We fit out data halls with liquid-cooled server racks. We need a floor-standing coolant distribution unit that pumps clean coolant through a row of racks and hands their heat to the building's water, without mixing the two.

1. Volume: 300 units a year, at a build cost of no more than 30,000 euros each.
2. Duty: 300 kW at 450 l/min of 25% propylene glycol, with at least 2 bar left at the ports for the racks.
3. Coolant supply no more than 6 K above the incoming water, and at least 2 K above the hall's dew point.
4. Building water: 25 to 35 °C, up to 10 bar. The unit may take 550 l/min and drop 1 bar.
5. The racks' couplings bear 6.9 bar, and their cold plates need 50 micron filtration.
6. Site pipes come from overhead. Coolant: ISO 2852 ferrules, 106 mm for supply and 119 mm for return. Water: AWWA C606 grooved pipe, 88.9 mm in and 114.3 mm out.
7. Full flow must continue while any one pump or coolant filter is serviced. The unit stands at the right-hand end of a row: front, rear and right side can be reached.
8. At most 1,050 mm wide, 1,600 mm deep and 2,250 mm high over everything, and 800 kg filled.
9. It is rolled in by hand and must not tip on a 10 degree slope.
10. Two 400 V three-phase 50 Hz feeds arrive from above. Losing one must not need a person to restart the unit.
11. The electrical enclosure must not open while switched on.
12. Any drip from a joint must be caught and raise an alarm.
13. Hall air reaches 35 °C, with a dew point of up to 17 °C. The pumps must not shake the racks alongside.
14. A standing person must be able to read and set the unit at its front.

## Design

**What 300 kW asks of the two loops**

Coolant at 450 l/min carries about 30 kW per kelvin (7.5 l/s × 1.02 kg/l × 3.9 kJ/kgK), so 300 kW warms it by 10 K. I size pumps and exchanger one step up, at 500 l/min and 350 kW, to leave room for fouling.

The main tube is 88.9 × 2 mm, the size of two of the site's pipes. Its bore of 84.9 mm gives 1.47 m/s at 500 l/min. A 76.1 × 2 tube would run at 2.0 m/s and lose nearly twice the pressure per bend.

**Two complete legs, so that one can be opened**

Each pump gives the full 500 l/min at 4.5 bar. One runs and one waits. Each leg has its own check valve and 50 micron filter between two butterfly valves. A single shared filter would cost less, but changing it would stop the racks.

Three half-size pumps are the other option. At the 240 mm pitch of these legs they would span about 686 mm of the drain pan's 796 mm. The 110 mm left can't take two more vertical lines with 106 mm flanges.

The pressure budget at 500 l/min is 4.5 bar, less 0.4 for the exchanger, 0.7 for a dirty filter and 0.2 for valves and pipes. That leaves 3.2 bar, of which the racks can use 3 before the bypass described below opens. The filter figure is an estimate to be tested.

**Where the heavy and wet things stand**

The pumps stand low on the right, beside the free side. Each filter lies above its pump with its lid to the front, so the 464 mm element pulls straight out into the aisle. No clamped joint of either leg lies above a speed drive. The pumps' plugs do reach under the delivery valves' clamps, so they are sealed to IP67.

The exchanger stands at the left rear. I choose a brazed stack of 100 stainless plates, 220 mm deep and 75 kg. A gasketed one could be opened for cleaning, but at about 3.5 mm a plate plus two end plates it is some 410 mm deep. From the same front face, 770 mm behind the frame's front, it would reach 1,180 mm, past the frame's rear at 1,150.

Each pump sits on a stainless channel that runs forward to the pan's front edge, with its top 7 mm above the rim. Undo two clamps, four bolts and the cables, and the pump slides out along it, once a packer holds up the channel's front end (point 12 of the check below). Three rubber mounts of 130 N/mm carry about 60 kg of pump and channel: √(390,000 / 60) / 2π = 13 Hz, against a running range of 30 to 60 Hz. Flexible connectors on both sides of the pump keep the pipes from bridging the mounts.

**Holding temperature and pressure**

A ball valve of Cv 63 on the water side holds the supply temperature. At 480 l/min (127 US gal/min) it drops (127/63)² = 4.1 psi, or 0.28 bar. The whole water branch drops about 0.70 bar, so the valve keeps real control. Water at 25 °C or more stays above the 17 °C dew point, so the pipes can be bare, which saves lagging. A dew-point sensor still guards against colder water.

If the racks shut off, a sprung bypass opens at 3 bar and keeps the pump flowing. The coolant relief valve opens at 6 bar, under the couplings' 6.9. A 12 bar valve guards water trapped between the shut-off and control valves. A 24 l vessel, a make-up tank and a small fill pump keep the loop pressurised.

**A frame that is also the panels' seat**

The frame's posts and outer rails are folded from 2 mm steel and welded. A 40 × 40 × 2 tube weighs 2.3 kg/m against about 2.2 for the folded post, and would still need strips for the panels to close on. The post's fold gives that seat for nothing. Gussets brace the rear, which is open behind its door.

At the 800 kg limit, two diagonal castors can carry everything on an uneven floor: 400 kg each, which is the rating I buy. They bolt to tapped 12 mm corner plates. At 8 mm the margin at that load would be thin, and a plate that gives way could drop the unit on someone's foot. 12 mm is (12/8)² = 2.25 times as strong in bending; it still has to be tested.

The four side panels are one folded tray, the upper turned half round against the lower. They hang on barbed hooks, so an unlatched panel doesn't fall.

**An electrical box in the aisle, not among the pipes**

The box needs 200 mm of depth. Set flush with the front panel, it would end 5 mm from the control valve's pointer, with no room for 30 mm cable glands. The depth limit allows it to stand proud, so it hangs on the front posts at the top. That puts the middle of the screen 1,730 mm above the floor.

Both feeds end on one eight-pole isolator, then pass their breakers to an automatic transfer switch. A blade on the isolator's shaft holds the door shut while it is on.

About 600 W of loss goes into the cabinet air. At a 15 K rise that needs 33 l/s. It enters through 2,061 holes in the front panel and leaves through slots high in the rear door, without a cabinet fan.

**Making 300 a year**

No piece justifies a press tool. Sheet is laser cut or turret punched, folded and, if bare mild steel, powder coated after any welding. Return lips are kept to two sides of a tray so that corners can be folded. The drain pan and tank are TIG-welded stainless. Tubes are sawn, drilled and orbitally welded in 316, with square ends and one wall thickness. Filter feet, lids and threaded bosses are turned.

Pumps, valves, meters, exchanger, vessel, castors, latches and electrics are bought, with standard clamp ends and G1/2 threads. That serves the cost aim most.

**Order of assembly**

1. Weld and coat the frame; bolt on the castors.
2. Slide in the pan; fit mounts, pump channels and pumps.
3. Tack the pipe spools in place, which takes up the units' scatter; weld them aside and clamp them in with the valves, exchanger and meters.
4. Fit tank, vessel, sensors and hoses; pressure test both loops.
5. Hang the wired box and its door; connect the cables.
6. Test, drain, earth and hang the panels; bolt on the roof.

**Check against the brief**

1. Cost: not costed, so the 30,000 euros aren't shown; quotes and shop hours have to be added up. Bought standard units, shared panels, bare pipes and no press tools serve it.
2. Duty: 500 l/min with 3 bar left, by calculation; to be tested.
3. Approach: about 4 K estimated; to be tested. Dew point: met, as the supply stays at least 8 K above it with 25 °C water.
4. Water: 480 l/min and about 0.70 bar with a clean strainer, by calculation. The 10 bar is to be tested; the ratings of strainer, meter and valves must be confirmed.
5. Filtration: met, 50 micron. Pressure: relief opens at 6 bar; its full-lift pressure is to be tested.
6. Ports: met, all four, coupled under the roof: ferrules of 106 and 119 mm, grooved ends of 88.9 and 114.3 mm.
7. Service while running: met, as each leg shuts off alone and each pump's supply cable ends in a plug on its speed drive. The pumps' breakers are behind the interlocked door, so without the plugs the whole unit would have to be switched off briefly to isolate one. With the pump stopped on the screen, its plug pulls off to the front, and a padlocked cap keeps it from being refitted. That needs no room for two more switches. Reach is to be tested, as the left pump's outlet clamp lies 390 mm in from the right side, behind the other leg.
8. Size: met, at 919 wide, 1,422 deep over the isolator's handle and 2,016 high with the feet screwed down. Mass: 600 kg dry and about 710 filled; to be weighed.
9. Tipping: met for a centred load. With wheels swung inward the half-track is 358 mm, and even a centre of mass at the very top moves only 354. At half height it may lie 180 mm off centre. The pumps shift it 109 × 180 / 600 = 33 mm to the right, the exchanger 75 × 210 / 600 = 26 mm to the left; the other pieces have still to be summed.
10. Feeds: transfer is automatic; the restart is to be tested.
11. Door lock: met, as the shaft's 20 mm blade lies across a 7 mm slot while on. The incoming terminals stay live behind shrouds.
12. Drips: catching them is met, the alarm is to be tested. On the return line the clamps overhang the pan's rear by 23 mm and the valves' stems by 37, so a sloping lip there reaches 42; only the valves' levers pass it. The filter lids' cocks overhang the front by up to 15, where a lip reaches 25 and stays 2 mm below the top of the unloaded pump channels. As a pump slides out, its weight comes onto the front mount, which sinks by 55 × 9.8 / 130 = 4 mm, so the pump's foot meets the lip 2 mm below its edge. A loose packer under the channel's front end, taken out again before the pump runs, must be added to hold it up; it isn't in the model yet. Both lips lead drips onto the pan's floor, where a cord raises the alarm. It is 4 m long, as the loop by the pan's rear wall takes about 3.3 m. The floor is flat and its drain open, so a small leak may not wet the cord; if the test shows that, the floor must be sloped to the drain and the cord laid round it.
13. Air temperature and vibration: to be tested. Cabinet air may reach 35 + 15 = 50 °C, for which drives and sensors must be rated.
14. Screen: to be tested with short operators, as the display runs from 1,632 to 1,828 mm above the floor.

Three more limits stay open, and the buyer has to be asked about each. The strainer has no bypass, so opening it stops the water for some minutes; if the racks can't spare it, a second strainer with valves must be added. There is one exchanger and one control valve, without standby. Bare pipes rule out water colder than the brief's.

design.py (build123d, millimetres) builds the pieces and their assembly, and ends with product, the parts list, where each made piece names the folder of its shop programs. Its other words: bodies: what moves as one, the first standing still; joins: how the copies of a body hold; joints: a tree, each at 0 in the pose drawn; followers: pushed along until they touch; cables: drawn only; order: each copy with the way it comes from, and how far; show: about six seconds of the product at work; pushed: stays until it is moved on; yearly: how many are made in a year; spec: the ratings, loads, sizes and flows of such a product. Part 1 of 4:

FILE: design.py
"""Floor-standing coolant distribution unit: 350 kW, liquid to liquid, duty and standby pump."""
from math import atan2, cos, degrees, radians, sqrt, tan

from build123d import *
from build123d.topology import SkipClean


# Frame; its front face is y = 0
WIDTH, DEPTH, HEIGHT, BASE = 900, 1150, 2000, 100
SKIN, SHEET, HEAVY, THICK = 1.5, 2, 3, 5  # sheet thicknesses
FRAME_TOP = HEIGHT - SHEET
POST_SIDE, POST_FRONT = 40, 45
RAIL, TOP_RAIL, RAIL_LIP = 50, 44, 12
REBATE, POST_SEAT, RAIL_SEAT = 25, 35, 27  # the panels' seats
OPENING_W, OPENING_H = DEPTH - 2 * POST_SIDE, (FRAME_TOP - BASE - 2 * RAIL - TOP_RAIL) / 2
MID_RAIL_Z, FRONT_RAIL_Z = BASE + RAIL + OPENING_H, 1414
CORNER, CORNER_T, CORNER_Z, POST_STUB = 110, 12, 106, 10  # castor seats
BEARER_W, BEARER_H, BEARER_L = 60, RAIL - 2 * SHEET, WIDTH - 4 * SHEET
PIPE_RAIL_X, PIPE_RAIL_Z, PIPE_RAIL_DEPTH = 398, 1800, 25
GUSSET, GUSSET_LAP = 165, 15  # they brace the open rear of the frame
CABLE_RAIL_X, CABLE_RAIL_Z, CLIP_Y = 40, FRAME_TOP - RAIL, (170, 420, 670)
ROOF_INSET, ROOF_PLAY = 3, 12
M5_HOLE, M8_HOLE, STUD_HOLE, M10_HOLE, FOOT_HOLE = 5.5, 9, 12, 11, 14  # the wide ones take up the scatter of welding
ROOF_SCREW_X, ROOF_SCREW_Y, FEED_Y = (-300, 0, 300), 30, 100

# Panels and doors
GAP = 3
LIP, FOAM, FOAM_FREE = 21, 2, 3
PANEL_DEPTH, PANEL_R = REBATE - FOAM, 3
SIDE_W, SIDE_H = OPENING_W - 2 * GAP, OPENING_H - 2 * GAP
SIDE_LATCH_X, SIDE_LATCH_INNER_X, SIDE_LATCH_Y = 470, 283, OPENING_H / 2 - 57
FRONT_H, FRONT_LATCH_X, FRONT_LATCH_Z = 1340, 375, (600, 1305)
FRONT_Z = BASE + FRONT_H / 2
VENT_D, VENT_PITCH, VENT_COLUMNS, VENT_ROWS = 9, 11, 9, 109
VENT_STEP = 2 * VENT_PITCH * cos(radians(30))
HANDLE_X, HANDLE_Z, HANDLE_W, HANDLE_H, HANDLE_CUT = 229, 1074, 178, 66, (162, 54)
HANG_X, NOTCH_W, NOTCH_H, BARB = 380, 8, 9, 2.5  # each panel hangs by two notches in its top lip on barbed hooks
SAG, PANEL_LIFT, PANEL_TILT, TAPE_INSET = 2, 3.5, 3, 13  # side panels hang low in their openings, which leaves room to lift them off
REAR_W, REAR_H, REAR_Z, REAR_HINGE_PITCH = 876, 1890, 1050, 778
SLOT, SLOT_PITCH, SLOT_COUNT, SLOT_Z = (60, 8), (70, 14), (8, 14), 1750  # air outlet
LATCH_D, LATCH_FLAT, LATCH_HEAD, CAM, GRIP = 22, 20, 28, 40, REBATE + SHEET
HINGE_D, HINGE_L, HINGE_PIN, HINGE_REACH = 14, 80, 8, 8
CASTOR_X, CASTOR_Y, CASTOR_PLATE, CASTOR_HOLES = 395, 60, 84, 66
WHEEL_D, WHEEL_Y, FOOT_Y, FOOT_Z, FOOT_TURNS = 62, 37, -17, 10, 10
WHEEL_Z = WHEEL_D / 2

# Electrical box
BOX_H, BOX_DEPTH, DOOR_FRONT, BEVEL, BEVEL_DEPTH, BEVEL_R = 540, 109, 200, 20, 65, 4
BOX_GAP, BOX_FOAM = 4, 6  # the door's seal, shut and free
BOX_Z, DOOR_DEPTH = HEIGHT - BOX_H / 2, DOOR_FRONT - BOX_DEPTH - BOX_GAP
SCREEN, DISPLAY, SCREEN_CUT, BEZEL = (430, 266), (350, 196), (406, 242), 10
ISOLATOR_AT, ISOLATOR_D, ISOLATOR_H = (-295, 170), 72, 14
CATCH_SCREWS, CATCH_FLANGE = [(0, -29), (0, 29)], 2  # from behind, through catch and door into the handle's plate
SWITCH_BODY, SWITCH_BOLTS, SHAFT_D, BLADE, BLADE_Z = (140, 70, 62), 160, 6, (20, 5), (-18, -11)  # the switch behind it and its door interlock
BOX_LATCH_X, BOX_LATCH_Y, HOOK_R, DOOR_PIN_D, BOX_HINGE_PITCH = 208, 90, 32, 8, 360  # hooks, pins, hinges and the latch on top
BOX_STUDS, BOARD_STUDS, BOARD_Y = (836, 420), (740, 330), 65
BOARD_W, BOARD_H, BOARD_RISE, BOARD_FOOT, DIN_SCREW_X = 800, 360, 15, 32, (-380, 0, 380)
GLAND_X, GLAND_Y, GLAND_D, DATA_GLAND_D, GLAND_PLAY = (-350, -280, -200, -10, 60, 130, 300), -190, 25, 12, 0.4

# Pipework: ISO 2037 tube with ISO 2852 clamp ends; bare, as the unit is rated for warm water, 25 C or more
PIPE, SHELL, BRANCH, WALL = 88.9, 139.7, 51, 2
FLANGE = {BRANCH: 64, PIPE: 106, 101.6: 119, SHELL: 155}
FERRULE_L, RIM, CONE, GROOVE_R, GROOVE_INSET = 28, 2.85, 20, 1.5, 4.5
GASKET, GASKET_FREE = 2, 2.4
END = GASKET + FERRULE_L  # from a unit's face to the first weld of a spool
ELBOW, HEAD_TEE, BYPASS_TEE, SHORT_TUBE, PORT_END = 90, 110, 70, 60, 60
VALVE_L, CHECK_L, FLEX_L, METER_L, CONTROL_L, STRAINER_L, BYPASS_L = 100, 110, 110, 200, 200, 300, 120
G_HALF, G_PITCH, RING = 20.955, 1.814, 1.5  # G1/2, ISO 228
BOSS_D, BOSS_H, BOSS_HOLE, BOSS_SPIGOT = 32, 18, 25, SHEET
FILTER_FOOT_L, SEAT_D, SEAT_Z, LID_T, LID_COCK_R = 80, 96, 20, 16, 55

# Layout of the wet side
PAN_W, PAN_L, PAN_H, PAN_Z, PAN_STUD_X, PAN_DRAIN = 800, 1040, 40, BASE + RAIL - SHEET, 325, (-150, -480)
PAN_FLOOR = PAN_Z + SHEET
FRONT_LIP, REAR_LIP = (25, 4), (42, 12)  # how far the pan's end lips reach and rise; the pumps pass over the front one
PLINTH_W, PLINTH_H, FEET_Y = 260, 60, 200
PLINTH_Z = PAN_FLOOR + PLINTH_H
MOUNT_D, MOUNT_H, MOUNT_X, MOUNT_Y = 40, 40, 50, (210, 620)  # rubber mounts: one in front of each pump, two behind
SLED_W, SLED_H, SLED_Y, SLED_Z = 180, 30, (60, 650), PAN_FLOOR + MOUNT_H + THICK  # a pump's plinth runs to the front, above the pan's rim
RISER_X, PORT_Z, PORT_TUBE = 300, HEIGHT - 100, 180  # the site's pipes come through the roof and are coupled under it
PUMP_X, PUMP_Y, PUMP_FEET_X, PUMP_FOOT = (60, RISER_X), 480, 120, (160, 240, 12)
PUMP_AXIS, PUMP_INLET, PUMP_VOLUTE, PUMP_OUTLET = 132, 330, 210, 160
PUMP_Z = SLED_Z + PUMP_AXIS
FILTER_Y, FILTER_RAIL_Y, FILTER_RAIL_Z = 240, 470, MID_RAIL_Z + SHEET
FILTER_Z = PUMP_Z + PUMP_OUTLET + FLEX_L + CHECK_L + 2 * GASKET + END + ELBOW
HEADER_Z, COOLANT_X = FILTER_Z + HEAD_TEE + VALVE_L + 2 * END + ELBOW, PUMP_X[0] - 2 * ELBOW
PLATES_W, PLATES_H, PLATES_D, PLATES_FEET_X, NOZZLE, NOZZLE_Z = 304, 694, 220, 340, 50, 68
PLATES_X, PLATES_Y = (COOLANT_X - RISER_X) / 2, 880
NOZZLE_Y, LOW_Z, HIGH_Z = PLATES_Y - PLATES_D / 2 - NOZZLE, PLINTH_Z + NOZZLE_Z, PLINTH_Z + PLATES_H - NOZZLE_Z
RETURN_Y, RETURN_Z = PUMP_Y + PUMP_INLET + GASKET + FLEX_L + END + ELBOW, PUMP_Z + SHORT_TUBE + VALVE_L + 2 * END + 3 * ELBOW
SUPPLY_Y, WATER_OUT_Y, WATER_METER_Z = NOZZLE_Y - END - ELBOW, 380, 750
TOP_Z = PORT_Z - PORT_END - PORT_TUBE - END  # the face that a port's spool is clamped on
SUPPLY_TUBE = (TOP_Z - METER_L - END - HIGH_Z - ELBOW) / 2 - BYPASS_TEE
STAND_Z, RELIEF_Z, BYPASS_Z = PUMP_Z + ELBOW + 15, 520, HIGH_Z + ELBOW + SUPPLY_TUBE + BYPASS_TEE
HANGER_REACH = {PIPE: PIPE_RAIL_X - RISER_X, SHELL: FILTER_RAIL_Z - FILTER_Z}
BEARER_Y = [*MOUNT_Y, *[PLATES_Y + side * (PLINTH_W / 2 - THICK) for side in (-1, 1)]]
SHELF_Y, SHELF_W, SHELF_Z = 830, 220, MID_RAIL_Z + RAIL - SHEET
TANK_X, TANK, TANK_STUDS, TANK_BOSS_X = -140, (180, 300, 140), 150, 35
VESSEL_X, VESSEL_D, VESSEL_H, VESSEL_FEET = 100, 280, 470, 160
FILL_PUMP_X, FILL_PUMP_FEET, FILL_PORT_Z, FILL_PORT = 0, 80, 120, 45
FILL_Z, EXPANSION_Z, HOSE_R, BYPASS_R = SHELF_Z - HEAVY - FILL_PORT_Z, 1450, 70, 150
PORTS = {"supply": (COOLANT_X, SUPPLY_Y), "return": (RISER_X, RETURN_Y), "water in": (-RISER_X, SUPPLY_Y), "water out": (-RISER_X, WATER_OUT_Y)}
PORT_ENDS = {  # tube, and whether it is grooved (AWWA C606) or has an ISO 2852 ferrule: no site pipe fits another's port
    "Supply end": (PIPE, False), "Return end": (101.6, False), "Water inlet end": (PIPE, True), "Water outlet end": (114.3, True),
}
TUBES = {  # diameter, length, and its sockets: how far along, and how far round
    "Suction tube": (PIPE, SHORT_TUBE, []),
    "Filter shell": (SHELL, PUMP_Y + PUMP_VOLUTE - ELBOW - FILTER_FOOT_L - HEAD_TEE - FILTER_Y, []),
    "Header tube": (PIPE, PUMP_X[1] - PUMP_X[0] - 2 * ELBOW, [(30, 0)]),
    "Discharge tube": (PIPE, HEADER_Z - LOW_Z - 2 * ELBOW, [(HEADER_Z - ELBOW - RELIEF_Z, 0), (400, 90)]),
    "Exchanger inlet tube": (PIPE, NOZZLE_Y - END - ELBOW - FILTER_Y, [(30, 0)]),
    "Supply tube": (PIPE, SUPPLY_TUBE, []),
    "Return tube": (PIPE, BYPASS_Z - BYPASS_TEE - RETURN_Z, [(FILL_Z - RETURN_Z, 0)]),
    "Return riser": (PIPE, TOP_Z - FERRULE_L - BYPASS_Z - BYPASS_TEE, [(EXPANSION_Z - BYPASS_Z - BYPASS_TEE, 0)]),
    "Port tube": (PIPE, PORT_TUBE, [(35, 0), (95, 0)]),
    "Water inlet tube": (PIPE, TOP_Z - VALVE_L - GASKET - STRAINER_L - END - HIGH_Z - ELBOW, []),
    "Water outlet tube": (PIPE, NOZZLE_Y - END - ELBOW - WATER_OUT_Y, [(190, 0)]),
    "Water riser": (PIPE, WATER_METER_Z - LOW_Z - ELBOW, [(RELIEF_Z - LOW_Z - ELBOW, 0)]),
    "Metering tube": (PIPE, TOP_Z - CONTROL_L - METER_L - 3 * END - WATER_METER_Z, []),
}
CUT, FLIP = Mode.SUBTRACT, Rot(X=180)
SIDEWAYS = Rot(Y=90)  # turns z to x, where branches, stems and heads point


# ---------------------------------------------------------------- features that several pieces share
def rod(d, z0, z1, mode=Mode.ADD):
    with Locations((0, 0, (z0 + z1) / 2)):
        Cylinder(d / 2, abs(z1 - z0), mode=mode)


def slab(w, h, z0, z1, at=(0, 0), mode=Mode.ADD):
    with Locations((*at, (z0 + z1) / 2)):
        Box(w, h, abs(z1 - z0), mode=mode)


def hexagon(af, z0, z1):
    with BuildSketch(Plane.XY.offset(z0)) as outline:
        RegularPolygon(af / 2, 6, major_radius=False)
    extrude(outline.sketch, z1 - z0)


def turned(*outline):
    """An outline of (radius, z), revolved about z."""
    with BuildPart() as part:
        with BuildSketch(Plane.XZ):
            Polygon(*outline, align=None)
        revolve()
    return part.part


def section(points, t, length, radius=1):
    """Sheet folded along z; the points follow its middle, and the inside radius counts in thicknesses."""
    with BuildPart() as part:
        with BuildSketch():
            with BuildLine():
                FilletPolyline(*points, radius=(radius + 0.5) * t)
            trace(line_width=t)
        extrude(amount=length / 2, both=True)
    return part.part


def channel(w, h, t, length, radius=1):
    """The back of its web lies on y = 0, and its legs point to -y."""
    x = (w - t) / 2
    return section([(-x, -h), (-x, -t / 2), (x, -t / 2), (x, -h)], t, length, radius)


def tray_walls(across, along, t, folds, edge):
    """A tray's floor with two walls, mitred to meet their neighbours. Folds are (inset, height, inside radius); the edge has no radius."""
    wall, radii = [((across - t) / 2 - inset, t / 2 + z) for inset, z, *_ in (*folds, edge)], [r + t / 2 for *_, r in folds]
    with BuildLine() as line:
        FilletPolyline(*[(-x, z) for x, z in wall[::-1]], *wall, radius=radii[::-1] + radii)
    floor, roots, *pairs = line.edges().group_by(lambda e: round(e.center().Y, 3))
    with BuildPart() as walls:
        with BuildSketch():
            trace(floor + roots, t)
        extrude(amount=(floor[0].length + along - across) / 2, both=True)
        for leg in [leg for pair in pairs for leg in pair]:
            a, b = [p + Vector(0, 0, abs(p.X) + (along - across - t) / 2 - 0.1) for p in (leg @ 0, leg @ 1)]
            if leg.geom_type == GeomType.LINE:
                extrude(Face(Wire.make_polygon([a, b, (b.X, b.Y, -b.Z), (a.X, a.Y, -a.Z)])), t / 2, both=True)
            else:
                with BuildSketch():
                    trace(leg, t)
                extrude(amount=min(a.Z, b.Z), both=True)
    return Plane.XZ * walls.part


def tray(w, h, t, depth, lips=None, radius=0, folds=()):
    """Sheet folded up all round from z = 0. The two walls across the axis that lips names end in a return lip."""
    radius = radius or t
    folds = folds or [(0, 0, radius)]
    plain, lipped = (folds, (0, depth - t / 2)), ([*folds, (0, depth - t, radius)], (LIP - t / 2, depth - t))
    with BuildPart() as part:
        add(tray_walls(w, h, t, *(lipped if lips == "x" else plain)))
        add(tray_walls(h, w, t, *(lipped if lips == "y" else plain)), rotation=(0, 0, 90))
    return part.part


def latch_hole():
    """The usual quarter-turn cut-out: once coated, 22.5 across and 20.2 over four flats."""
    with BuildSketch() as hole:
        Circle(LATCH_D / 2 + 0.35)
        Rectangle(LATCH_FLAT + 0.4, LATCH_FLAT + 0.4, mode=Mode.INTERSECT)
    return hole.sketch


def lip_notch():
    """Its root lies on y = 0; the flanks lead it onto a hook."""
    with BuildSketch() as notch:
        Trapezoid(NOTCH_W + 2 * (NOTCH_H + 1), NOTCH_H + 1, 45, align=(Align.CENTER, Align.MAX))
    return notch.sketch


def ferrule_back(d):
    """Where the cone behind an ISO 2852 flange meets its tube."""
    return RIM + (FLANGE[d] - d) / 2 * tan(radians(CONE))


def bead(d, mode):
    Torus(FLANGE[d] / 2 - GROOVE_INSET, GROOVE_R, mode=mode)


# ---------------------------------------------------------------- frame
MID = SHEET / 2  # the middle of the frame's sheet


def make_post():
    length, seat = FRAME_TOP - BASE, REBATE + MID
    with BuildPart() as post:
        add(section([(POST_FRONT, MID), (MID, MID), (MID, POST_SIDE - MID), (seat, POST_SIDE - MID), (seat, POST_SIDE + POST_SEAT)], SHEET, length))
        with Locations(*[(POST_STUB + REBATE, POST_SIDE + POST_SEAT / 2, z) for z in (-length / 2, length / 2)]):
            Box(2 * REBATE, 2 * POST_SEAT, 2 * (CORNER_Z + CORNER_T - BASE), mode=CUT)  # it stands on a corner plate, either way up
    return post.part


def side_rail(height, below, above):
    """A rail with a panel seat on either edge, or else a plain lip."""
    seat, top = REBATE + MID, height - MID
    lower = [(seat, -RAIL_SEAT), (seat, MID)] if below else [(RAIL_LIP, MID)]
    upper = [(seat, top), (seat, height + RAIL_SEAT)] if above else [(REBATE, top)]
    with BuildPart() as rail:
        add(section([*lower, (MID, MID), (MID, top), *upper], SHEET, OPENING_W))
        with Locations(*[(REBATE + 5, 0, z) for z in (-OPENING_W / 2, OPENING_W / 2)]):
            Box(20, 4 * RAIL, 2 * POST_SEAT, mode=CUT)  # room for the posts' seats
    return rail.part


def make_base_rail():
    return side_rail(RAIL, False, True)


def make_mid_rail():
    return side_rail(RAIL, True, True)


def make_top_rail():
    return side_rail(TOP_RAIL, True, False)


def make_cross_rail():
    with BuildPart() as rail:
        add(section([(RAIL_LIP, MID), (MID, MID), (MID, RAIL - MID), (POST_FRONT, RAIL - MID)], SHEET, WIDTH - 2 * POST_FRONT))
        with Locations(*[Pos(ROOF_SCREW_Y, RAIL, z) * Rot(X=90) for z in ROOF_SCREW_X]):
            Hole(M5_HOLE / 2)
    return rail.part


CASTOR_BOLTS = [(WIDTH / 2 - CASTOR_X + x * CASTOR_HOLES / 2, CASTOR_Y + y * CASTOR_HOLES / 2) for x in (-1, 1) for y in (-1, 1)]


def make_corner_plate():
    step = POST_SIDE + SHEET
    with BuildPart() as plate:
        with BuildSketch():
            Polygon((POST_STUB, SHEET), (CORNER, SHEET), (CORNER, CORNER), (SHEET, CORNER), (SHEET, step), (POST_STUB, step), align=None)
            with Locations(*CASTOR_BOLTS):
                Circle(4, mode=CUT)  # M8
        extrude(amount=CORNER_T / 2, both=True)
    return plate.part


def make_gusset():
    with BuildPart() as gusset:
        with BuildSketch():
            Polygon((0, 0), (GUSSET, 0), (GUSSET, GUSSET_LAP), (GUSSET_LAP, GUSSET), (0, GUSSET), align=None)
        extrude(amount=THICK / 2, both=True)
    return gusset.part


def make_panel_hook():
    """Its back is welded to the frame at x = 0. A panel that is pushed home rides up the ramp and drops behind the barb."""
    with BuildPart() as hook:
        with BuildSketch():
            Polygon((0, -10), (22, -10), (22, -3), (20, -1), (6, BARB), (5, BARB), (5, 0), (0, 0), align=None)
        extrude(amount=HEAVY / 2, both=True)
    return hook.part


def holed_channel(w, h, t, length, d, spots, radius=1):
    with BuildPart() as part:
        add(channel(w, h, t, length, radius))
        with Locations(*[Pos(Z=z) * Rot(X=90) for z in spots]):
            Hole(d / 2)
    return part.part


def make_bearer():
    return holed_channel(BEARER_W, BEARER_H, HEAVY, BEARER_L, STUD_HOLE, (-PAN_STUD_X, PAN_STUD_X))


def make_filter_rail():
    return holed_channel(BEARER_W, BEARER_H, HEAVY, BEARER_L, M8_HOLE, PUMP_X)


def make_pipe_rail():
    return holed_channel(RAIL, PIPE_RAIL_DEPTH, HEAVY, OPENING_W - 20, M8_HOLE, [(DEPTH / 2 - y) * x / RISER_X for x, y in PORTS.values() if x != COOLANT_X])


def make_pipe_bridge():
    return holed_channel(RAIL, PIPE_RAIL_DEPTH, HEAVY, 2 * PIPE_RAIL_X, M8_HOLE, [COOLANT_X])


def make_cable_rail():
    """Its legs reach up under the roof, and prop it."""
    return holed_channel(BEARER_W, BEARER_H, SHEET, DEPTH - 10, M5_HOLE, [y - DEPTH / 2 for y in CLIP_Y])


SHELF_BOLTS = [(VESSEL_X, y) for y in (-VESSEL_FEET / 2, VESSEL_FEET / 2)] + [(FILL_PUMP_X, y) for y in (-FILL_PUMP_FEET / 2, FILL_PUMP_FEET / 2)]


def make_shelf():
    with BuildPart() as shelf:
        add(channel(SHELF_W, BEARER_H, HEAVY, BEARER_L), rotation=(90, 90, 0))
        with Locations((TANK_X, 0)), GridLocations(TANK_STUDS, 0, 2, 1):
            Hole(STUD_HOLE / 2)
        with Locations((TANK_X, 0)), GridLocations(2 * TANK_BOSS_X, 0, 2, 1):
            Hole(BOSS_D / 2 + 8)
        with Locations(*SHELF_BOLTS):
            Hole(M8_HOLE / 2)
    return shelf.part


ROOF_SCREWS = [(x, y) for x in ROOF_SCREW_X for y in (ROOF_SCREW_Y, DEPTH - ROOF_SCREW_Y)]


def make_roof():
    with BuildPart() as roof:
        with BuildSketch():
            with Locations((0, DEPTH / 2)):
                RectangleRounded(WIDTH - 2 * ROOF_INSET, DEPTH - 2 * ROOF_INSET, 2)
            for port, (d, grooved) in zip(PORTS.values(), PORT_ENDS.values()):
                with Locations(port):
                    Circle(round((d if grooved else FLANGE[d]) + ROOF_PLAY) / 2, mode=CUT)
            for x, d in zip(GLAND_X, (GLAND_D, GLAND_D, DATA_GLAND_D)):
                with Locations((x, FEED_Y)):
                    Circle((d + GLAND_PLAY) / 2, mode=CUT)
            with Locations(*ROOF_SCREWS):
                Circle(4, mode=CUT)
        extrude(amount=SHEET)
    return roof.part


# ---------------------------------------------------------------- panels: the outer face is z = 0, the rim rises inward
SIDE_LATCHES = [(-SIDE_LATCH_X, 0, 180), (SIDE_LATCH_X, 0, 0), (-SIDE_LATCH_INNER_X, SIDE_LATCH_Y, 90), (SIDE_LATCH_INNER_X, SIDE_LATCH_Y, 90)]

FRONT_LATCHES = [(x, z - FRONT_Z, turn) for x, turn in ((-FRONT_LATCH_X, 180), (FRONT_LATCH_X, 0)) for z in FRONT_LATCH_Z]
REAR_LATCHES = [(-FRONT_LATCH_X, z - REAR_Z, 180) for z in FRONT_LATCH_Z]
HANDLES = [(x, HANDLE_Z - FRONT_Z) for x in (-HANDLE_X, HANDLE_X)]

def panel(w, h, latches, notched=()):
    """Notched names the lips that it may hang by: 0 for the upper one, 180 for the lower."""
    with BuildPart() as part:
        add(tray(w, h, SKIN, PANEL_DEPTH, lips="y", radius=PANEL_R))
        with BuildSketch():
            with Locations(*[latch[:2] for latch in latches]):
                add(latch_hole())
        extrude(amount=SKIN, mode=CUT)
        for turn in notched:
            with BuildSketch(Plane.XY.offset(PANEL_DEPTH).rotated((0, 0, turn))), Locations((0, h / 2 - LIP + NOTCH_H)), GridLocations(2 * HANG_X, 0, 2, 1):
                add(lip_notch())
            extrude(amount=-SKIN, mode=CUT)
    return part.part


def make_side_panel():
    return panel(SIDE_W, SIDE_H, SIDE_LATCHES, notched=(0, 180))


def make_front_panel():
    with BuildPart() as front:
        add(panel(WIDTH, FRONT_H, FRONT_LATCHES, notched=(0,)))
        with Locations(*HANDLES):
            slab(*HANDLE_CUT, 0, SKIN, mode=CUT)
        rows = GridLocations(VENT_STEP, VENT_PITCH, VENT_COLUMNS, VENT_ROWS).locations
        between = GridLocations(VENT_STEP, VENT_PITCH, VENT_COLUMNS + 1, VENT_ROWS - 1).locations
        with SkipClean(), Locations(*rows, *between):
            Hole(VENT_D / 2, 2 * SKIN)
    return front.part


def make_rear_door():
    with BuildPart() as door:
        add(panel(REAR_W, REAR_H, REAR_LATCHES))
        with BuildSketch():
            with Locations((0, SLOT_Z - REAR_Z)), GridLocations(*SLOT_PITCH, *SLOT_COUNT):
                SlotOverall(*SLOT)
        extrude(amount=SKIN, mode=CUT)
    return door.part


def make_box():
    # The corner seams of box and door are welded shut and ground; the beads aren't drawn
    with BuildPart() as box:
        add(tray(WIDTH, BOX_H, SKIN, BOX_DEPTH, lips="x"))
        with GridLocations(*BOX_STUDS, 2, 2):
            rod(STUD_HOLE, 0, SKIN, CUT)
        with Locations(*[(x, GLAND_Y) for x in GLAND_X]):
            rod(GLAND_D + GLAND_PLAY, 0, SKIN, CUT)
        with BuildSketch(Plane.XZ.offset(BOX_H / 2)), Locations((-BOX_LATCH_X, BOX_LATCH_Y), (BOX_LATCH_X, BOX_LATCH_Y)):
            add(latch_hole())
        extrude(amount=-SKIN, mode=CUT)
        with BuildSketch(Plane.XZ.offset(-BOX_H / 2)), Locations((BOX_LATCH_X, BOX_LATCH_Y)):
            add(latch_hole())
        extrude(amount=SKIN, mode=CUT)
    return box.part


def make_box_door():
    with BuildPart() as door:
        add(tray(WIDTH, BOX_H, SKIN, DOOR_DEPTH, lips="x", folds=[(BEVEL, 0, BEVEL_R), (0, BEVEL_DEPTH, BEVEL_R)]))
        with BuildSketch():
            Rectangle(*SCREEN_CUT)
            with Locations((-ISOLATOR_AT[0], ISOLATOR_AT[1])):
                add(latch_hole())
                with Locations(*CATCH_SCREWS):
                    Circle(M5_HOLE / 2)
        extrude(amount=SKIN, mode=CUT)
    return door.part


def make_seal_strip():
    # Welded in above and below, it carries the lips of box and door on round their mouths
    with BuildPart() as strip:
        with BuildSketch():
            Trapezoid(WIDTH - 4, LIP - SKIN, 45, align=(Align.CENTER, Align.MIN))
        extrude(amount=-SKIN)
    return strip.part


BOARD_SCREWS = [(x, -BOARD_Y) for x in DIN_SCREW_X] + [(ISOLATOR_AT[0] + x, ISOLATOR_AT[1] - BOARD_Y) for x in (-SWITCH_BOLTS / 2, SWITCH_BOLTS / 2)]


def make_mounting_plate():
    foot, rise, low = BOARD_H / 2 - BOARD_FOOT, BOARD_RISE - SKIN / 2, SKIN / 2
    with BuildPart() as plate:
        add(section([(-BOARD_H / 2, low), (-foot, low), (-foot, rise), (foot, rise), (foot, low), (BOARD_H / 2, low)], SKIN, BOARD_W), rotation=(90, 90, 0))
        with GridLocations(*BOARD_STUDS, 2, 2):
            Hole(STUD_HOLE / 2)
        with Locations(*BOARD_SCREWS):
            Hole(M5_HOLE / 2)
    return plate.part


# ---------------------------------------------------------------- drain pan and what stands in it
def make_drain_pan():
    with BuildPart() as pan:
        add(tray(PAN_W, PAN_L, SHEET, PAN_H))  # its corners are welded tight; the beads aren't drawn
        with Locations(PAN_DRAIN):
            Hole(BOSS_HOLE / 2)
    return pan.part


def make_pan_lip(reach, rise):
    """Welded to the outside of the pan's wall, it leads drips over the rim."""
    # The bead that fills the groove between rim and fold isn't drawn
    return section([(MID, -20), (MID, 0), (reach, rise)], SHEET, PAN_W)


PUMP_BOLTS = [(x * PUMP_FEET_X / 2, y * FEET_Y / 2) for x in (-1, 1) for y in (-1, 1)]
PUMP_MOUNTS = [(x, y - PUMP_Y) for x, y in ((0, MOUNT_Y[0]), (-MOUNT_X, MOUNT_Y[1]), (MOUNT_X, MOUNT_Y[1]))]
PLATES_BOLTS = [(x * PLATES_FEET_X / 2, y * FEET_Y / 2) for x in (-1, 1) for y in (-1, 1)]


def make_pump_plinth():
    with BuildPart() as plinth:
        with Locations((0, sum(SLED_Y) / 2 - PUMP_Y)):
            add(channel(SLED_W, SLED_H, THICK, SLED_Y[1] - SLED_Y[0], radius=1.3), rotation=(90, 0, 0))
        with Locations(*PUMP_BOLTS):
            Hole(M10_HOLE / 2)
        with Locations(*PUMP_MOUNTS):
            Hole(M8_HOLE / 2)
    return plinth.part


def make_exchanger_plinth():
    with BuildPart() as plinth:
        add(channel(PLINTH_W, PLINTH_H, THICK, PLATES_FEET_X + 30, radius=1.3), rotation=(90, 90, 0))
        with Locations(*PLATES_BOLTS):
            Hole(M10_HOLE / 2)
    return plinth.part


STAND_H = STAND_Z + 20 - PAN_FLOOR


def make_pipe_stand():
    return holed_channel(80, 40, HEAVY, STAND_H, M8_HOLE, [STAND_H / 2 - 20], radius=1.3)


def make_tank_half():
    with BuildPart() as half:
        add(tray(*TANK[:2], SKIN, TANK[2]))  # its corners are welded tight; the beads aren't drawn
        with GridLocations(2 * TANK_BOSS_X, 0, 2, 1):
            Hole(BOSS_HOLE / 2)
    return half.part


# ---------------------------------------------------------------- pipework: z runs along the pipe
def ferrule_outline(d, length=FERRULE_L):
    return [(d / 2 - WALL, 0), (FLANGE[d] / 2, 0), (FLANGE[d] / 2, RIM), (d / 2, ferrule_back(d)), (d / 2, length), (d / 2 - WALL, length)]


def make_ferrule(d=PIPE):
    with BuildPart() as ferrule:
        add(turned(*ferrule_outline(d)))
        bead(d, CUT)
    return ferrule.part


LID_OUTLINE = [(0, 0), *ferrule_outline(SHELL, LID_T)[1:-1], (0, LID_T)]
LID_COCKS = [(LID_COCK_R, 0), (-LID_COCK_R, 0)]  # vent above, drain below
FOOT_OUTSIDE = [(PIPE / 2, 0), (PIPE / 2, 5), (SHELL / 2, 50), (SHELL / 2, FILTER_FOOT_L)]
FOOT_INSIDE = [  # a funnel of 30 degrees for the element, then a lead-in of 15 for its O-ring
    (SHELL / 2 - WALL, FILTER_FOOT_L), (SHELL / 2 - WALL, 76), (SEAT_D / 2 + 1.5, 44), (SEAT_D / 2, 38.5),
    (SEAT_D / 2, SEAT_Z), (PIPE / 2 - WALL, SEAT_Z), (PIPE / 2 - WALL, 0),
]
BOSS_OUTSIDE = [(BOSS_HOLE / 2 - 0.1, -BOSS_SPIGOT), (BOSS_HOLE / 2 - 0.1, 0), (BOSS_D / 2, 0), (BOSS_D / 2, BOSS_H - 0.5), (BOSS_D / 2 - 0.5, BOSS_H)]


def make_filter_lid():
    with BuildPart() as lid:
        add(turned(*LID_OUTLINE))
        bead(SHELL, CUT)
        with Locations(*LID_COCKS):
            Hole(G_HALF / 2)
    return lid.part


def make_filter_foot():
    return turned(*FOOT_OUTSIDE, *FOOT_INSIDE)


def make_boss():
    return turned((G_HALF / 2, -BOSS_SPIGOT), *BOSS_OUTSIDE, (G_HALF / 2, BOSS_H))


def make_tube(name):
    d, length, bosses = TUBES[name]
    with BuildPart() as tube:
        rod(d, 0, length)
        rod(d - 2 * WALL, 0, length, CUT)
        for z, turn in bosses:
            with Locations(Pos(Z=z) * Rot(Z=turn) * SIDEWAYS):
                rod(BOSS_HOLE, 0, d, CUT)
    return tube.part


# ---------------------------------------------------------------- bought for the wet side
BORE = PIPE - 2 * WALL


def make_elbow():
    with BuildPart() as elbow:
        with BuildSketch():
            Circle(PIPE / 2)
            Circle(BORE / 2, mode=CUT)
        revolve(axis=Axis((ELBOW, 0, 0), (0, 1, 0)), revolution_arc=90)
    return elbow.part


def make_tee(d=PIPE, reach=ELBOW, branch=PIPE):
    with BuildPart() as tee:
        for less, mode in ((0, Mode.ADD), (2 * WALL, CUT)):
            rod(d - less, 0, 2 * reach, mode)
            with Locations(Pos(Z=reach) * SIDEWAYS):
                rod(branch - less, 0, reach, mode)
    return tee.part


def make_port_end(d, grooved):
    wall = WALL + 2 * grooved
    with BuildPart() as end:
        add(turned((PIPE / 2, 0), (PIPE / 2, 20), (d / 2, 32), (d / 2, PORT_END), (d / 2 - wall, PORT_END), (d / 2 - wall, 32), (BORE / 2, 20), (BORE / 2, 0)))
        with Locations(Pos(Z=PORT_END) * FLIP):
            if grooved:
                add(turned((d / 2 - 2, 16), (d, 16), (d, 24), (d / 2 - 2, 24)), mode=CUT)
            else:
                add(make_ferrule(d))
    return end.part


def make_weld_socket():
    """Saddled to the tube, which runs along x."""
    with BuildPart() as socket:
        rod(BOSS_D, -BOSS_H, BOSS_H)
        rod(G_HALF, -BOSS_H, BOSS_H, CUT)
        with Locations(Pos(Z=-PIPE / 2) * SIDEWAYS):
            rod(PIPE, -BOSS_D, BOSS_D, CUT)
    return socket.part


def make_gasket(d=PIPE):
    with BuildPart() as gasket:
        rod(FLANGE[d], -GASKET_FREE / 2, GASKET_FREE / 2)
        rod(d - 2 * WALL, -GASKET, GASKET, CUT)
        with Locations((0, 0, -GASKET / 2), (0, 0, GASKET / 2)):
            bead(d, Mode.ADD)
    return gasket.part


def make_clamp(d=PIPE):
    """One of two like halves; their cones draw two ferrules onto the gasket."""
    # Each half is drawn in one with its bolt, without thread or nut
    r, inner = FLANGE[d] / 2, d / 2 + 2.5
    root, mouth = [GASKET / 2 + RIM + (r - at) * tan(radians(CONE)) for at in (r + 1, inner)]
    with BuildPart() as clamp:
        add(turned((inner, mouth), (r + 1, root), (r + 1, -root), (inner, -mouth), (inner, -9), (r + 3, -9), (r + 7, -5), (r + 7, 5), (r + 3, 9), (inner, 9)))
        with GridLocations(0, 2 * r + 26, 1, 2):
            Box(24, 20, 16)
        split(bisect_by=Plane.YZ.offset(0.5))
        with Locations(Pos(Y=r + 15) * SIDEWAYS):
            rod(8, -12, 12)
            rod(13, 12, 20)
        with Locations(Pos(Y=-r - 15) * SIDEWAYS):
            rod(8.1, 0, 12, CUT)
    return clamp.part


def inline(length, d, body, pipe=PIPE):
    """A unit with a clamp end on either side of a round body."""
    with BuildPart() as unit:
        rod(pipe, FERRULE_L, length - FERRULE_L)
        rod(d, (length - body) / 2, (length + body) / 2)
        chamfer(unit.edges().filter_by(GeomType.CIRCLE).filter_by(lambda e: e.radius > pipe / 2 + 1), 4)
        rod(pipe - 2 * WALL, 0, length, CUT)
        with Locations(Location(), Pos(Z=length) * Rot(X=180)):
            add(make_ferrule(pipe))
    return unit.part


def tapping(height):
    """A G1/2 boss on a bought unit; its seat is z = 0."""
    rod(BOSS_D, -height, 0)
    rod(G_HALF, -16, 0, CUT)


def make_flexible_connector():
    """Its tie rods take the pressure's thrust, and let it be squeezed short to pass a gasket."""
    with BuildPart() as connector:
        add(inline(FLEX_L, 100, 50))
        with Locations((0, 0, FLEX_L / 2)):
            Torus(PIPE / 2 + 2, 18)
        for z in (21, FLEX_L - 27):
            slab(170, 24, z, z + 6)
        with GridLocations(150, 0, 2, 1):
            rod(8, 14, FLEX_L - 14)
        rod(BORE, 0, FLEX_L, CUT)
    return connector.part


def make_valve_body():
    with BuildPart() as body:
        add(inline(VALVE_L, 135, 40))
        with Locations(Pos(Z=VALVE_L / 2) * SIDEWAYS):
            rod(30, 60, 85)
            rod(56, 85, 90)  # notch plate
            rod(12.1, -55, 90, CUT)
    return body.part


def make_valve_disc():
    with BuildPart() as disc:
        Sphere(BORE / 2 - 0.05)
        Box(BORE, 10, BORE, mode=Mode.INTERSECT)
        with Locations(SIDEWAYS):
            rod(12, -54, 90)
            rod(30, 90, 104)
            slab(150, 18, 94, 104, (-75, 0))  # lever, in line with the pipe when open
    return disc.part


CHECK_VENT = Pos(Z=CHECK_L / 2 - 6) * SIDEWAYS * Pos(Z=72)  # just under the disc, where a refitted pump's air collects


def make_check_valve():
    # Its sprung disc, which lets coolant only out of the pump, is left out
    with BuildPart() as valve:
        add(inline(CHECK_L, 125, 54))
        with Locations(CHECK_VENT):
            tapping(20)
    return valve.part


def make_bypass_valve():
    # Its sprung plug is drawn shut, as a wall
    with BuildPart() as valve:
        add(inline(BYPASS_L, 80, 60, BRANCH))
        with Locations((0, 0, BYPASS_L / 2)):
            rod(BRANCH, -5, 5)
            with Locations(SIDEWAYS):
                rod(50, 30, 130)  # spring housing
    return valve.part


def make_flow_meter():
    with BuildPart() as meter:
        add(inline(METER_L, 140, 120))
        with Locations(Pos(Z=METER_L / 2) * SIDEWAYS):
            rod(40, 60, 90)
            rod(100, 90, 160)
    return meter.part


STRAINER_CAP = Pos(Z=STRAINER_L - 90) * Rot(Y=135) * Pos(Z=230)


def make_strainer():
    with BuildPart() as strainer:
        add(inline(STRAINER_L, 110, 220))
        with Locations(STRAINER_CAP):
            rod(96, -230, -30)
            rod(124, -30, -12)
            tapping(12)
            rod(80, -230, -30, CUT)
        rod(BORE, 0, STRAINER_L, CUT)
    return strainer.part


BALL_D = 124


def make_control_valve():
    with BuildPart() as valve:
        add(inline(CONTROL_L, 144, 140))
        with Locations(Pos(Z=CONTROL_L / 2) * SIDEWAYS):
            rod(50, 60, 100)
            slab(30, 30, 100, 110)  # the actuator's seat
            Sphere(BALL_D / 2 + 0.1, mode=CUT)
            rod(16.1, 0, 110, CUT)
    return valve.part


def make_actuator():
    with BuildPart() as actuator:
        slab(190, 100, 100, 190, (35, 0))
        fillet(actuator.edges().filter_by(Axis.Z), 20)
        rod(16.1, 100, 190, CUT)
        slab(30, 30, 100, 110, mode=CUT)
    return actuator.part


def make_control_ball():
    # The characterising disc before its bore, which sets the flow coefficient, is left out
    with BuildPart() as ball:
        Sphere(BALL_D / 2)
        with Locations(SIDEWAYS):
            rod(16, 50, 190)
            slab(70, 16, 190, 200, (-20, 0))  # pointer
        rod(BORE - 5, -BALL_D, BALL_D, CUT)
    return ball.part


# The pump's origin is the middle of its foot; its shaft points to +y, the inlet.
SHAFT = Pos(Z=PUMP_AXIS) * Rot(X=-90)
INLET, OUTLET = SHAFT * Pos(Z=PUMP_INLET), Pos(0, PUMP_VOLUTE, PUMP_AXIS + PUMP_OUTLET)
PUMP_DRAIN = SHAFT * Pos(0, 80, 270) * Rot(Z=90)
PLUG_AT, PLUG_BOLTS = Pos(0, -110, PUMP_AXIS + 200), [(-41, 0), (41, 0)]  # on the speed drive


def make_pump_motor():
    with BuildPart() as motor:
        slab(*PUMP_FOOT[:2], 0, PUMP_FOOT[2])
        slab(80, PUMP_FOOT[1], PUMP_FOOT[2], 70)
        slab(22, PUMP_FOOT[1], 0, 18, mode=CUT)  # it slides over the front mount's nut, which guides it
        slab(170, 250, PUMP_AXIS + 70, PUMP_AXIS + 200, (0, -30))  # speed drive
        fillet(motor.edges().filter_by(Axis.Y).group_by(Axis.Z)[-1], 15)
        with Locations(SHAFT):
            rod(176, -170, 110)
            rod(196, -235, -170)  # fan cowl
            rod(130, 110, 160)
            with Locations((0, 0, -30)), PolarLocations(92, 10):
                Box(14, 4, 280)
            rod(190, -232, -172, CUT)
            rod(24.1, -172, 160, CUT)
            with GridLocations(14, 0, 9, 1):
                slab(8, 120, -235, -232, mode=CUT)
        with Locations(*PUMP_BOLTS):
            rod(FOOT_HOLE, 0, PUMP_FOOT[2], CUT)
        with Locations(Pos(0, -150, PUMP_AXIS + 150) * Rot(X=90)):
            slab(120, 16, 0, 55)  # handle
            slab(96, 16, 5, 41, mode=CUT)
        with Locations(Pos(0, 10, PUMP_AXIS + 214) * SIDEWAYS):
            Torus(17, 5)  # lifting eye
        with Locations(*[PLUG_AT * Pos(*spot) for spot in PLUG_BOLTS]):
            rod(5, -9, 0, CUT)
    return motor.part


def make_pump_casing():
    with BuildPart() as casing:
        with Locations(SHAFT):
            rod(206, 160, 260)
        fillet(casing.edges().filter_by(GeomType.CIRCLE).sort_by(Axis.Y)[-1], 12)
        for d, mode in ((PIPE, Mode.ADD), (BORE, CUT)):
            with Locations(INLET):
                rod(d, -90, -FERRULE_L, mode)
            with Locations(OUTLET):
                rod(d, -90, -FERRULE_L, mode)
        with Locations(SHAFT):
            rod(186, 168, 250, CUT)
            rod(24.1, 160, 168, CUT)
        with Locations(PUMP_DRAIN):
            tapping(20)
        with Locations(INLET * Rot(X=180), OUTLET * Rot(X=180)):
            add(make_ferrule())
    return casing.part


def make_pump_rotor():
    with BuildPart() as rotor:
        rod(24, -220, 190)
        rod(165, 180, 186)  # impeller
        rod(50, -220, -180)  # cooling fan
        with PolarLocations(52, 6):
            slab(58, 4, 186, 206)
            slab(62, 3, -220, -185)
    return rotor.part


PLUG_L, PLUG_Z, PLUG_FOOT = 140, 34, 3


def make_pump_plug():
    """Its inlet is bolted to the speed drive, and its connector pulls off to the front."""
    # Inlet and connector are drawn in one
    with BuildPart() as plug:
        slab(60, 60, 0, 64)
        slab(100, 30, 0, PLUG_FOOT)
        with Locations(*PLUG_BOLTS):
            rod(M5_HOLE, 0, PLUG_FOOT, CUT)
        with Locations(Pos(Z=PLUG_Z) * Rot(X=90)):
            rod(58, 0, PLUG_L)
    return plug.part


NOZZLES = {(x, z): Pos(x - PLATES_X, NOZZLE_Y - PLATES_Y, z - PLINTH_Z) * Rot(X=90) for x in (COOLANT_X, -RISER_X) for z in (LOW_Z, HIGH_Z)}


def make_exchanger():
    # 100 brazed plates, in counterflow; each fluid's channels are drawn as one
    with BuildPart() as stack:
        with BuildSketch(Plane.XZ):
            with Locations((0, PLATES_H / 2)):
                RectangleRounded(PLATES_W, PLATES_H, 40)
        extrude(amount=PLATES_D / 2, both=True)
        slab(PLATES_FEET_X + 30, FEET_Y + 30, 0, PUMP_FOOT[2])
        with Locations(*NOZZLES.values()):
            rod(PIPE, -NOZZLE, -FERRULE_L)
            rod(BORE, -NOZZLE - PLATES_D + 20, -FERRULE_L, CUT)
            add(make_ferrule(), rotation=(180, 0, 0))
        with Locations(*[(x - PLATES_X, 0) for x in (COOLANT_X, -RISER_X)]):
            slab(BORE + 10, PLATES_D - 30, NOZZLE_Z, HIGH_Z - PLINTH_Z, mode=CUT)
        with Locations(*PLATES_BOLTS):
            rod(FOOT_HOLE, 0, PUMP_FOOT[2], CUT)
    return stack.part


BUFFER, BUFFER_FREE = 16, 20  # a rubber buffer under the lid keeps the element seated, whatever the scatter of the welded housing
ELEMENT_L = FILTER_FOOT_L - SEAT_Z + TUBES["Filter shell"][1] + 2 * HEAD_TEE + END - BUFFER
O_RING_D, O_RING_CORD, O_RING_Z, O_RING_SQUEEZE = 90, 3, 8, 0.12

def make_filter_element():
    # Closed at the lid's end. The pleated mesh in its windows is left out
    cap = ELEMENT_L - 55
    with BuildPart() as element:
        rod(SEAT_D - 0.3, 0, cap)
        chamfer(element.edges().sort_by(Axis.Z)[0], 1.5)
        rod(SEAT_D, O_RING_Z - 2, O_RING_Z + 2, CUT)
        rod(SEAT_D - 2 * O_RING_CORD * (1 - O_RING_SQUEEZE), O_RING_Z - 2, O_RING_Z + 2)
        with Locations((0, 0, (70 + cap) / 2)), PolarLocations(SEAT_D / 2, 4, 45):
            Box(SHELL - 2 * WALL - SEAT_D - 2, 3, cap - 70)  # fins centre it in the shell
        rod(BORE, 0, cap - 5, CUT)
        with PolarLocations(SEAT_D / 2, 4):
            slab(40, 50, 50, cap - 20, mode=CUT)
        with BuildSketch(Plane.YZ):  # a handle for four fingers
            with Locations((0, cap)):
                Rectangle(SEAT_D, 55, align=(Align.CENTER, Align.MIN))
                Rectangle(SEAT_D - 8, 43, align=(Align.CENTER, Align.MIN), mode=CUT)
        extrude(amount=6, both=True)
    return element.part


def make_lid_buffer():
    return turned((0, 0), (20, 0), (20, BUFFER_FREE), (0, BUFFER_FREE))


def make_o_ring():
    with BuildPart() as ring:
        Torus((O_RING_D + O_RING_CORD) / 2, O_RING_CORD / 2)
    return ring.part

def make_hanger(d=PIPE, saddle=True):
    """Half a rubber-lined pipe clip: the saddle has the M8 socket, the strap the two screws."""
    # Lining and screws are drawn in one with the band
    reach = HANGER_REACH[d]
    with BuildPart() as hanger:
        rod(d + 12, -12, 12)
        slab(10, d + 50, -12, 12)
        rod(d, -12, 12, CUT)
        split(bisect_by=Plane.YZ.offset(0.5))
        with Locations(*[Pos(Y=side * (d / 2 + 16)) * SIDEWAYS for side in (-1, 1)]):
            if saddle:
                rod(6.1, 0, 5, CUT)
            else:
                rod(6, -8, 5)
                rod(10, 5, 9)
        if saddle:
            with Locations(SIDEWAYS):
                rod(22, d / 2 + 4, reach)
                rod(8, reach - 22, reach, CUT)
    return hanger.part


def make_mount_plate(stud):
    """The upper plate of a rubber mount carries a stud, the lower one a tapped bush."""
    with BuildPart() as plate:
        if stud:
            rod(MOUNT_D, MOUNT_H - 2, MOUNT_H)
            rod(8, MOUNT_H, MOUNT_H + 16)
        else:
            rod(MOUNT_D, 0, 2)
            rod(12, 2, 14)
            rod(8, 0, 13, CUT)
            rod(9.5, 0, 1.2, CUT)
    return plate.part


def make_mount_rubber():
    return turned((6, 2), (MOUNT_D / 2, 2), (MOUNT_D / 2, MOUNT_H - 2), (0, MOUNT_H - 2), (0, 14), (6, 14))


def make_sealing_ring():
    return turned((10.5, 0), (13, 0), (13, RING), (10.5, RING))


NIPPLE = 14


def fitting(*outline, bore=0):
    """A G1/2 nipple and its hexagon, which seats on z = 0, under a round body."""
    with BuildPart() as part:
        rod(G_HALF, -NIPPLE, 0)
        hexagon(27, 0, 10)
        add(turned((0, 10), *outline, (0, outline[-1][1])))
        if bore:
            rod(bore, -NIPPLE, outline[-1][1], CUT)
    return part.part


def make_pressure_sensor():
    return fitting((12, 10), (12, 55), (6, 58), (6, 70))


POCKET_H, POCKET_DEPTH, PROBE_H = 22, 55, 45


def make_pocket():
    """A closed well: its probe comes out dry."""
    with BuildPart() as pocket:
        add(fitting((10, 10), (10, POCKET_H)))
        rod(10, -POCKET_DEPTH, -NIPPLE)
        rod(6.1, 2 - POCKET_DEPTH, POCKET_H, CUT)
        rod(10, POCKET_H - 12, POCKET_H, CUT)
    return pocket.part


def make_probe():
    with BuildPart() as probe:
        rod(6, 3 - POCKET_DEPTH - POCKET_H, 0)
        rod(10, -10, 0)
        hexagon(17, 0, 8)
        rod(14, 8, PROBE_H)
    return probe.part


SERVICE_L, SERVICE_BALL = 44, Pos(Z=19)


def make_service_valve():
    with BuildPart() as valve:
        add(fitting((14, 10), (14, SERVICE_L), bore=10))
        rod(G_HALF, SERVICE_L - 16, SERVICE_L, CUT)
        with Locations(SERVICE_BALL * SIDEWAYS):
            Sphere(8.05, mode=CUT)
            rod(5.1, 0, 15, CUT)
    return valve.part


def make_service_ball():
    with BuildPart() as ball:
        Sphere(8)
        with Locations(SIDEWAYS):
            rod(5, 6, 18)
            slab(30, 6, 18, 28)  # handle
        rod(10, -8, 8, CUT)
    return ball.part


def make_level_switch():
    with BuildPart() as switch:
        add(fitting((9, 10), (9, 30)))
        rod(8, -245, -NIPPLE)
        rod(18, -240, -215)  # float
    return switch.part


def make_air_vent():
    return fitting((20, 10), (20, 55), (5, 60), (5, 70))


def make_drain(cock):
    """An angle fitting whose hose tail points along x; a lock nut lets it be aimed."""
    with BuildPart() as drain:
        add(fitting((13, 10), (13, 34)))
        with Locations(Pos(Z=23) * SIDEWAYS):
            rod(16, 0, 32)
            if not cock:
                rod(13, 0, 32, CUT)
        if cock:
            slab(24, 6, 34, 42)  # wing
        else:
            rod(15, -NIPPLE, 30, CUT)
    return drain.part


RELIEF_OUTLET, RELIEF_PIPE = Pos(36, 0, 36) * SIDEWAYS, 280


def make_relief_valve():
    with BuildPart() as valve:
        add(fitting((15, 10), (15, 53), (18, 56), (18, 93)))
        hexagon(32, 10, 20)  # a union, so that the outlet can be aimed
        with Locations(RELIEF_OUTLET):
            rod(28, -36, 0)
            rod(G_HALF, -16, 0, CUT)
    return valve.part


def make_relief_pipe():
    return fitting((10.65, 10), (10.65, RELIEF_PIPE), bore=15)


def make_filler_cap():
    return fitting((20, 10), (20, 30))


def make_plug():
    return fitting((10, 10), (10, 11))


def make_vessel():
    with BuildPart() as vessel:
        rod(VESSEL_D, 50, VESSEL_H - 20)
        fillet(vessel.edges().filter_by(GeomType.CIRCLE), 90)
        rod(110, 4, 55)
        slab(120, VESSEL_FEET + 30, 0, 4)
        rod(BOSS_D, VESSEL_H - 22, VESSEL_H)
        rod(G_HALF, VESSEL_H - 18, VESSEL_H, CUT)
        with GridLocations(0, VESSEL_FEET, 1, 2):
            rod(M8_HOLE, 0, 4, CUT)
    return vessel.part


FILL_PORTS = [Pos(Z=-FILL_PORT_Z) * Rot(Y=turn) * Pos(Z=FILL_PORT) for turn in (-90, 90)]  # inlet and outlet


def make_fill_pump():
    """It hangs by its foot, head down."""
    with BuildPart() as pump:
        slab(64, FILL_PUMP_FEET + 24, -4, 0)
        rod(56, -FILL_PORT_Z, -4)
        slab(2 * FILL_PORT, 2 * FILL_PORT, -FILL_PORT_Z - 30, -FILL_PORT_Z + 30)
        with GridLocations(0, FILL_PUMP_FEET, 1, 2):
            rod(M8_HOLE, -4, 0, CUT)
        with Locations(*FILL_PORTS):
            rod(G_HALF, -16, 0, CUT)
    return pump.part


def make_hose(ends, corners, clamped=False):
    """Braided EPDM hose with a swivel nipple, or else a clamp ferrule, crimped on at each end."""
    d, bore, sleeve, radius = (62, BRANCH - 2 * WALL, 65, BYPASS_R) if clamped else (19, 12, 30, HOSE_R)
    a, b = [Plane(end * Pos(Z=sleeve)) for end in ends]
    with BuildPart() as hose:
        with BuildLine():
            FilletPolyline(a.origin, *corners, b.origin, radius=radius)
        with BuildSketch(a):
            Circle(d / 2)
            Circle(bore / 2, mode=CUT)
        sweep()
        with Locations(*ends):
            if clamped:
                add([make_ferrule(BRANCH), turned((bore / 2, FERRULE_L), (d / 2 + 2, FERRULE_L), (d / 2 + 2, sleeve), (bore / 2, sleeve))])
            else:
                add(fitting((11, 10), (11, sleeve), bore=bore))
    return hose.part


def make_puck():
    with BuildPart() as puck:
        slab(60, 40, 0, 22)
        fillet(puck.edges().filter_by(Axis.Z), 6)
    return puck.part


# ---------------------------------------------------------------- bought for the cabinet: z = 0 is the outside of the sheet
def make_latch_housing():
    with BuildPart() as housing:
        rod(LATCH_D, 0.2 - GRIP, 0)
        Box(LATCH_FLAT, LATCH_FLAT, 2 * GRIP, mode=Mode.INTERSECT)
        add(turned((0, 0), (LATCH_HEAD / 2, 0), (LATCH_HEAD / 2, 2), (LATCH_HEAD / 2 - 3, 5), (0, 5)))
        rod(16.1, -GRIP, 5, CUT)
    return housing.part


def make_latch_nut():
    with BuildPart() as nut:
        hexagon(27, -SKIN - 5, -SKIN)
        rod(LATCH_D, -GRIP, 0, CUT)
    return nut.part


def door_hook():
    """An arm beside the door's pin, and a finger whose ramp draws the pin in."""
    inner = HOOK_R + DOOR_PIN_D / 2
    with BuildSketch() as hook:
        Circle(inner + 7)
        Circle(inner, mode=CUT)
        Polygon((0, 0), (50, 35), (50, -30), align=None, mode=Mode.INTERSECT)
        Polygon((0, 0), (inner, 2), (inner - 2, 26), align=None, mode=CUT)
        Rectangle(inner + 3, 10, rotation=-26, align=(Align.MIN, Align.CENTER))
        Circle(10)
    return hook.sketch


SPINDLE, LINK_GRIP = 54, 12
LINK_Z = GRIP + 3 + SPINDLE - LINK_GRIP  # from the box's top and bottom to the rod's ends


def make_latch_cam(hook=0):
    """A plain cam, or a hook of the right (1) or left hand (-1), whose long hexagon takes a link rod."""
    with BuildPart() as cam:
        with BuildSketch(Plane.XY.offset(-GRIP)):
            if hook:
                add(door_hook() if hook > 0 else door_hook().mirror(Plane.XZ))
            else:
                with Locations((CAM / 2 - 4.5, 0)):
                    RectangleRounded(CAM + 9, 18, 5)
        extrude(amount=-3)
        if not hook:
            chamfer(cam.edges().group_by(Axis.Z)[-1], 1.5, 3)  # ramps that draw the panel in
        rod(16, -GRIP - 3, 4.5)
        slab(16, 3, 1.5, 4.5, mode=CUT)  # slot for the key
        hexagon(10, -GRIP - 3 - (SPINDLE if hook else 4), -GRIP - 3)
    return cam.part


def make_link_rod():
    """Its upper fork grips a hook's hexagon. The lower one slides on the other hook's, and takes up the box's height."""
    # The upper fork's pinch screw is left out
    length = BOX_H - 2 * LINK_Z
    with BuildPart() as link:
        rod(10, 0, length)
        for end, gap, depth in ((Location(), 10.2, SPINDLE), (Pos(Z=length) * FLIP, 10, LINK_GRIP)):
            with Locations(end):
                rod(20, 0, depth + 10)
                slab(20, gap, 0, depth, mode=CUT)
    return link.part
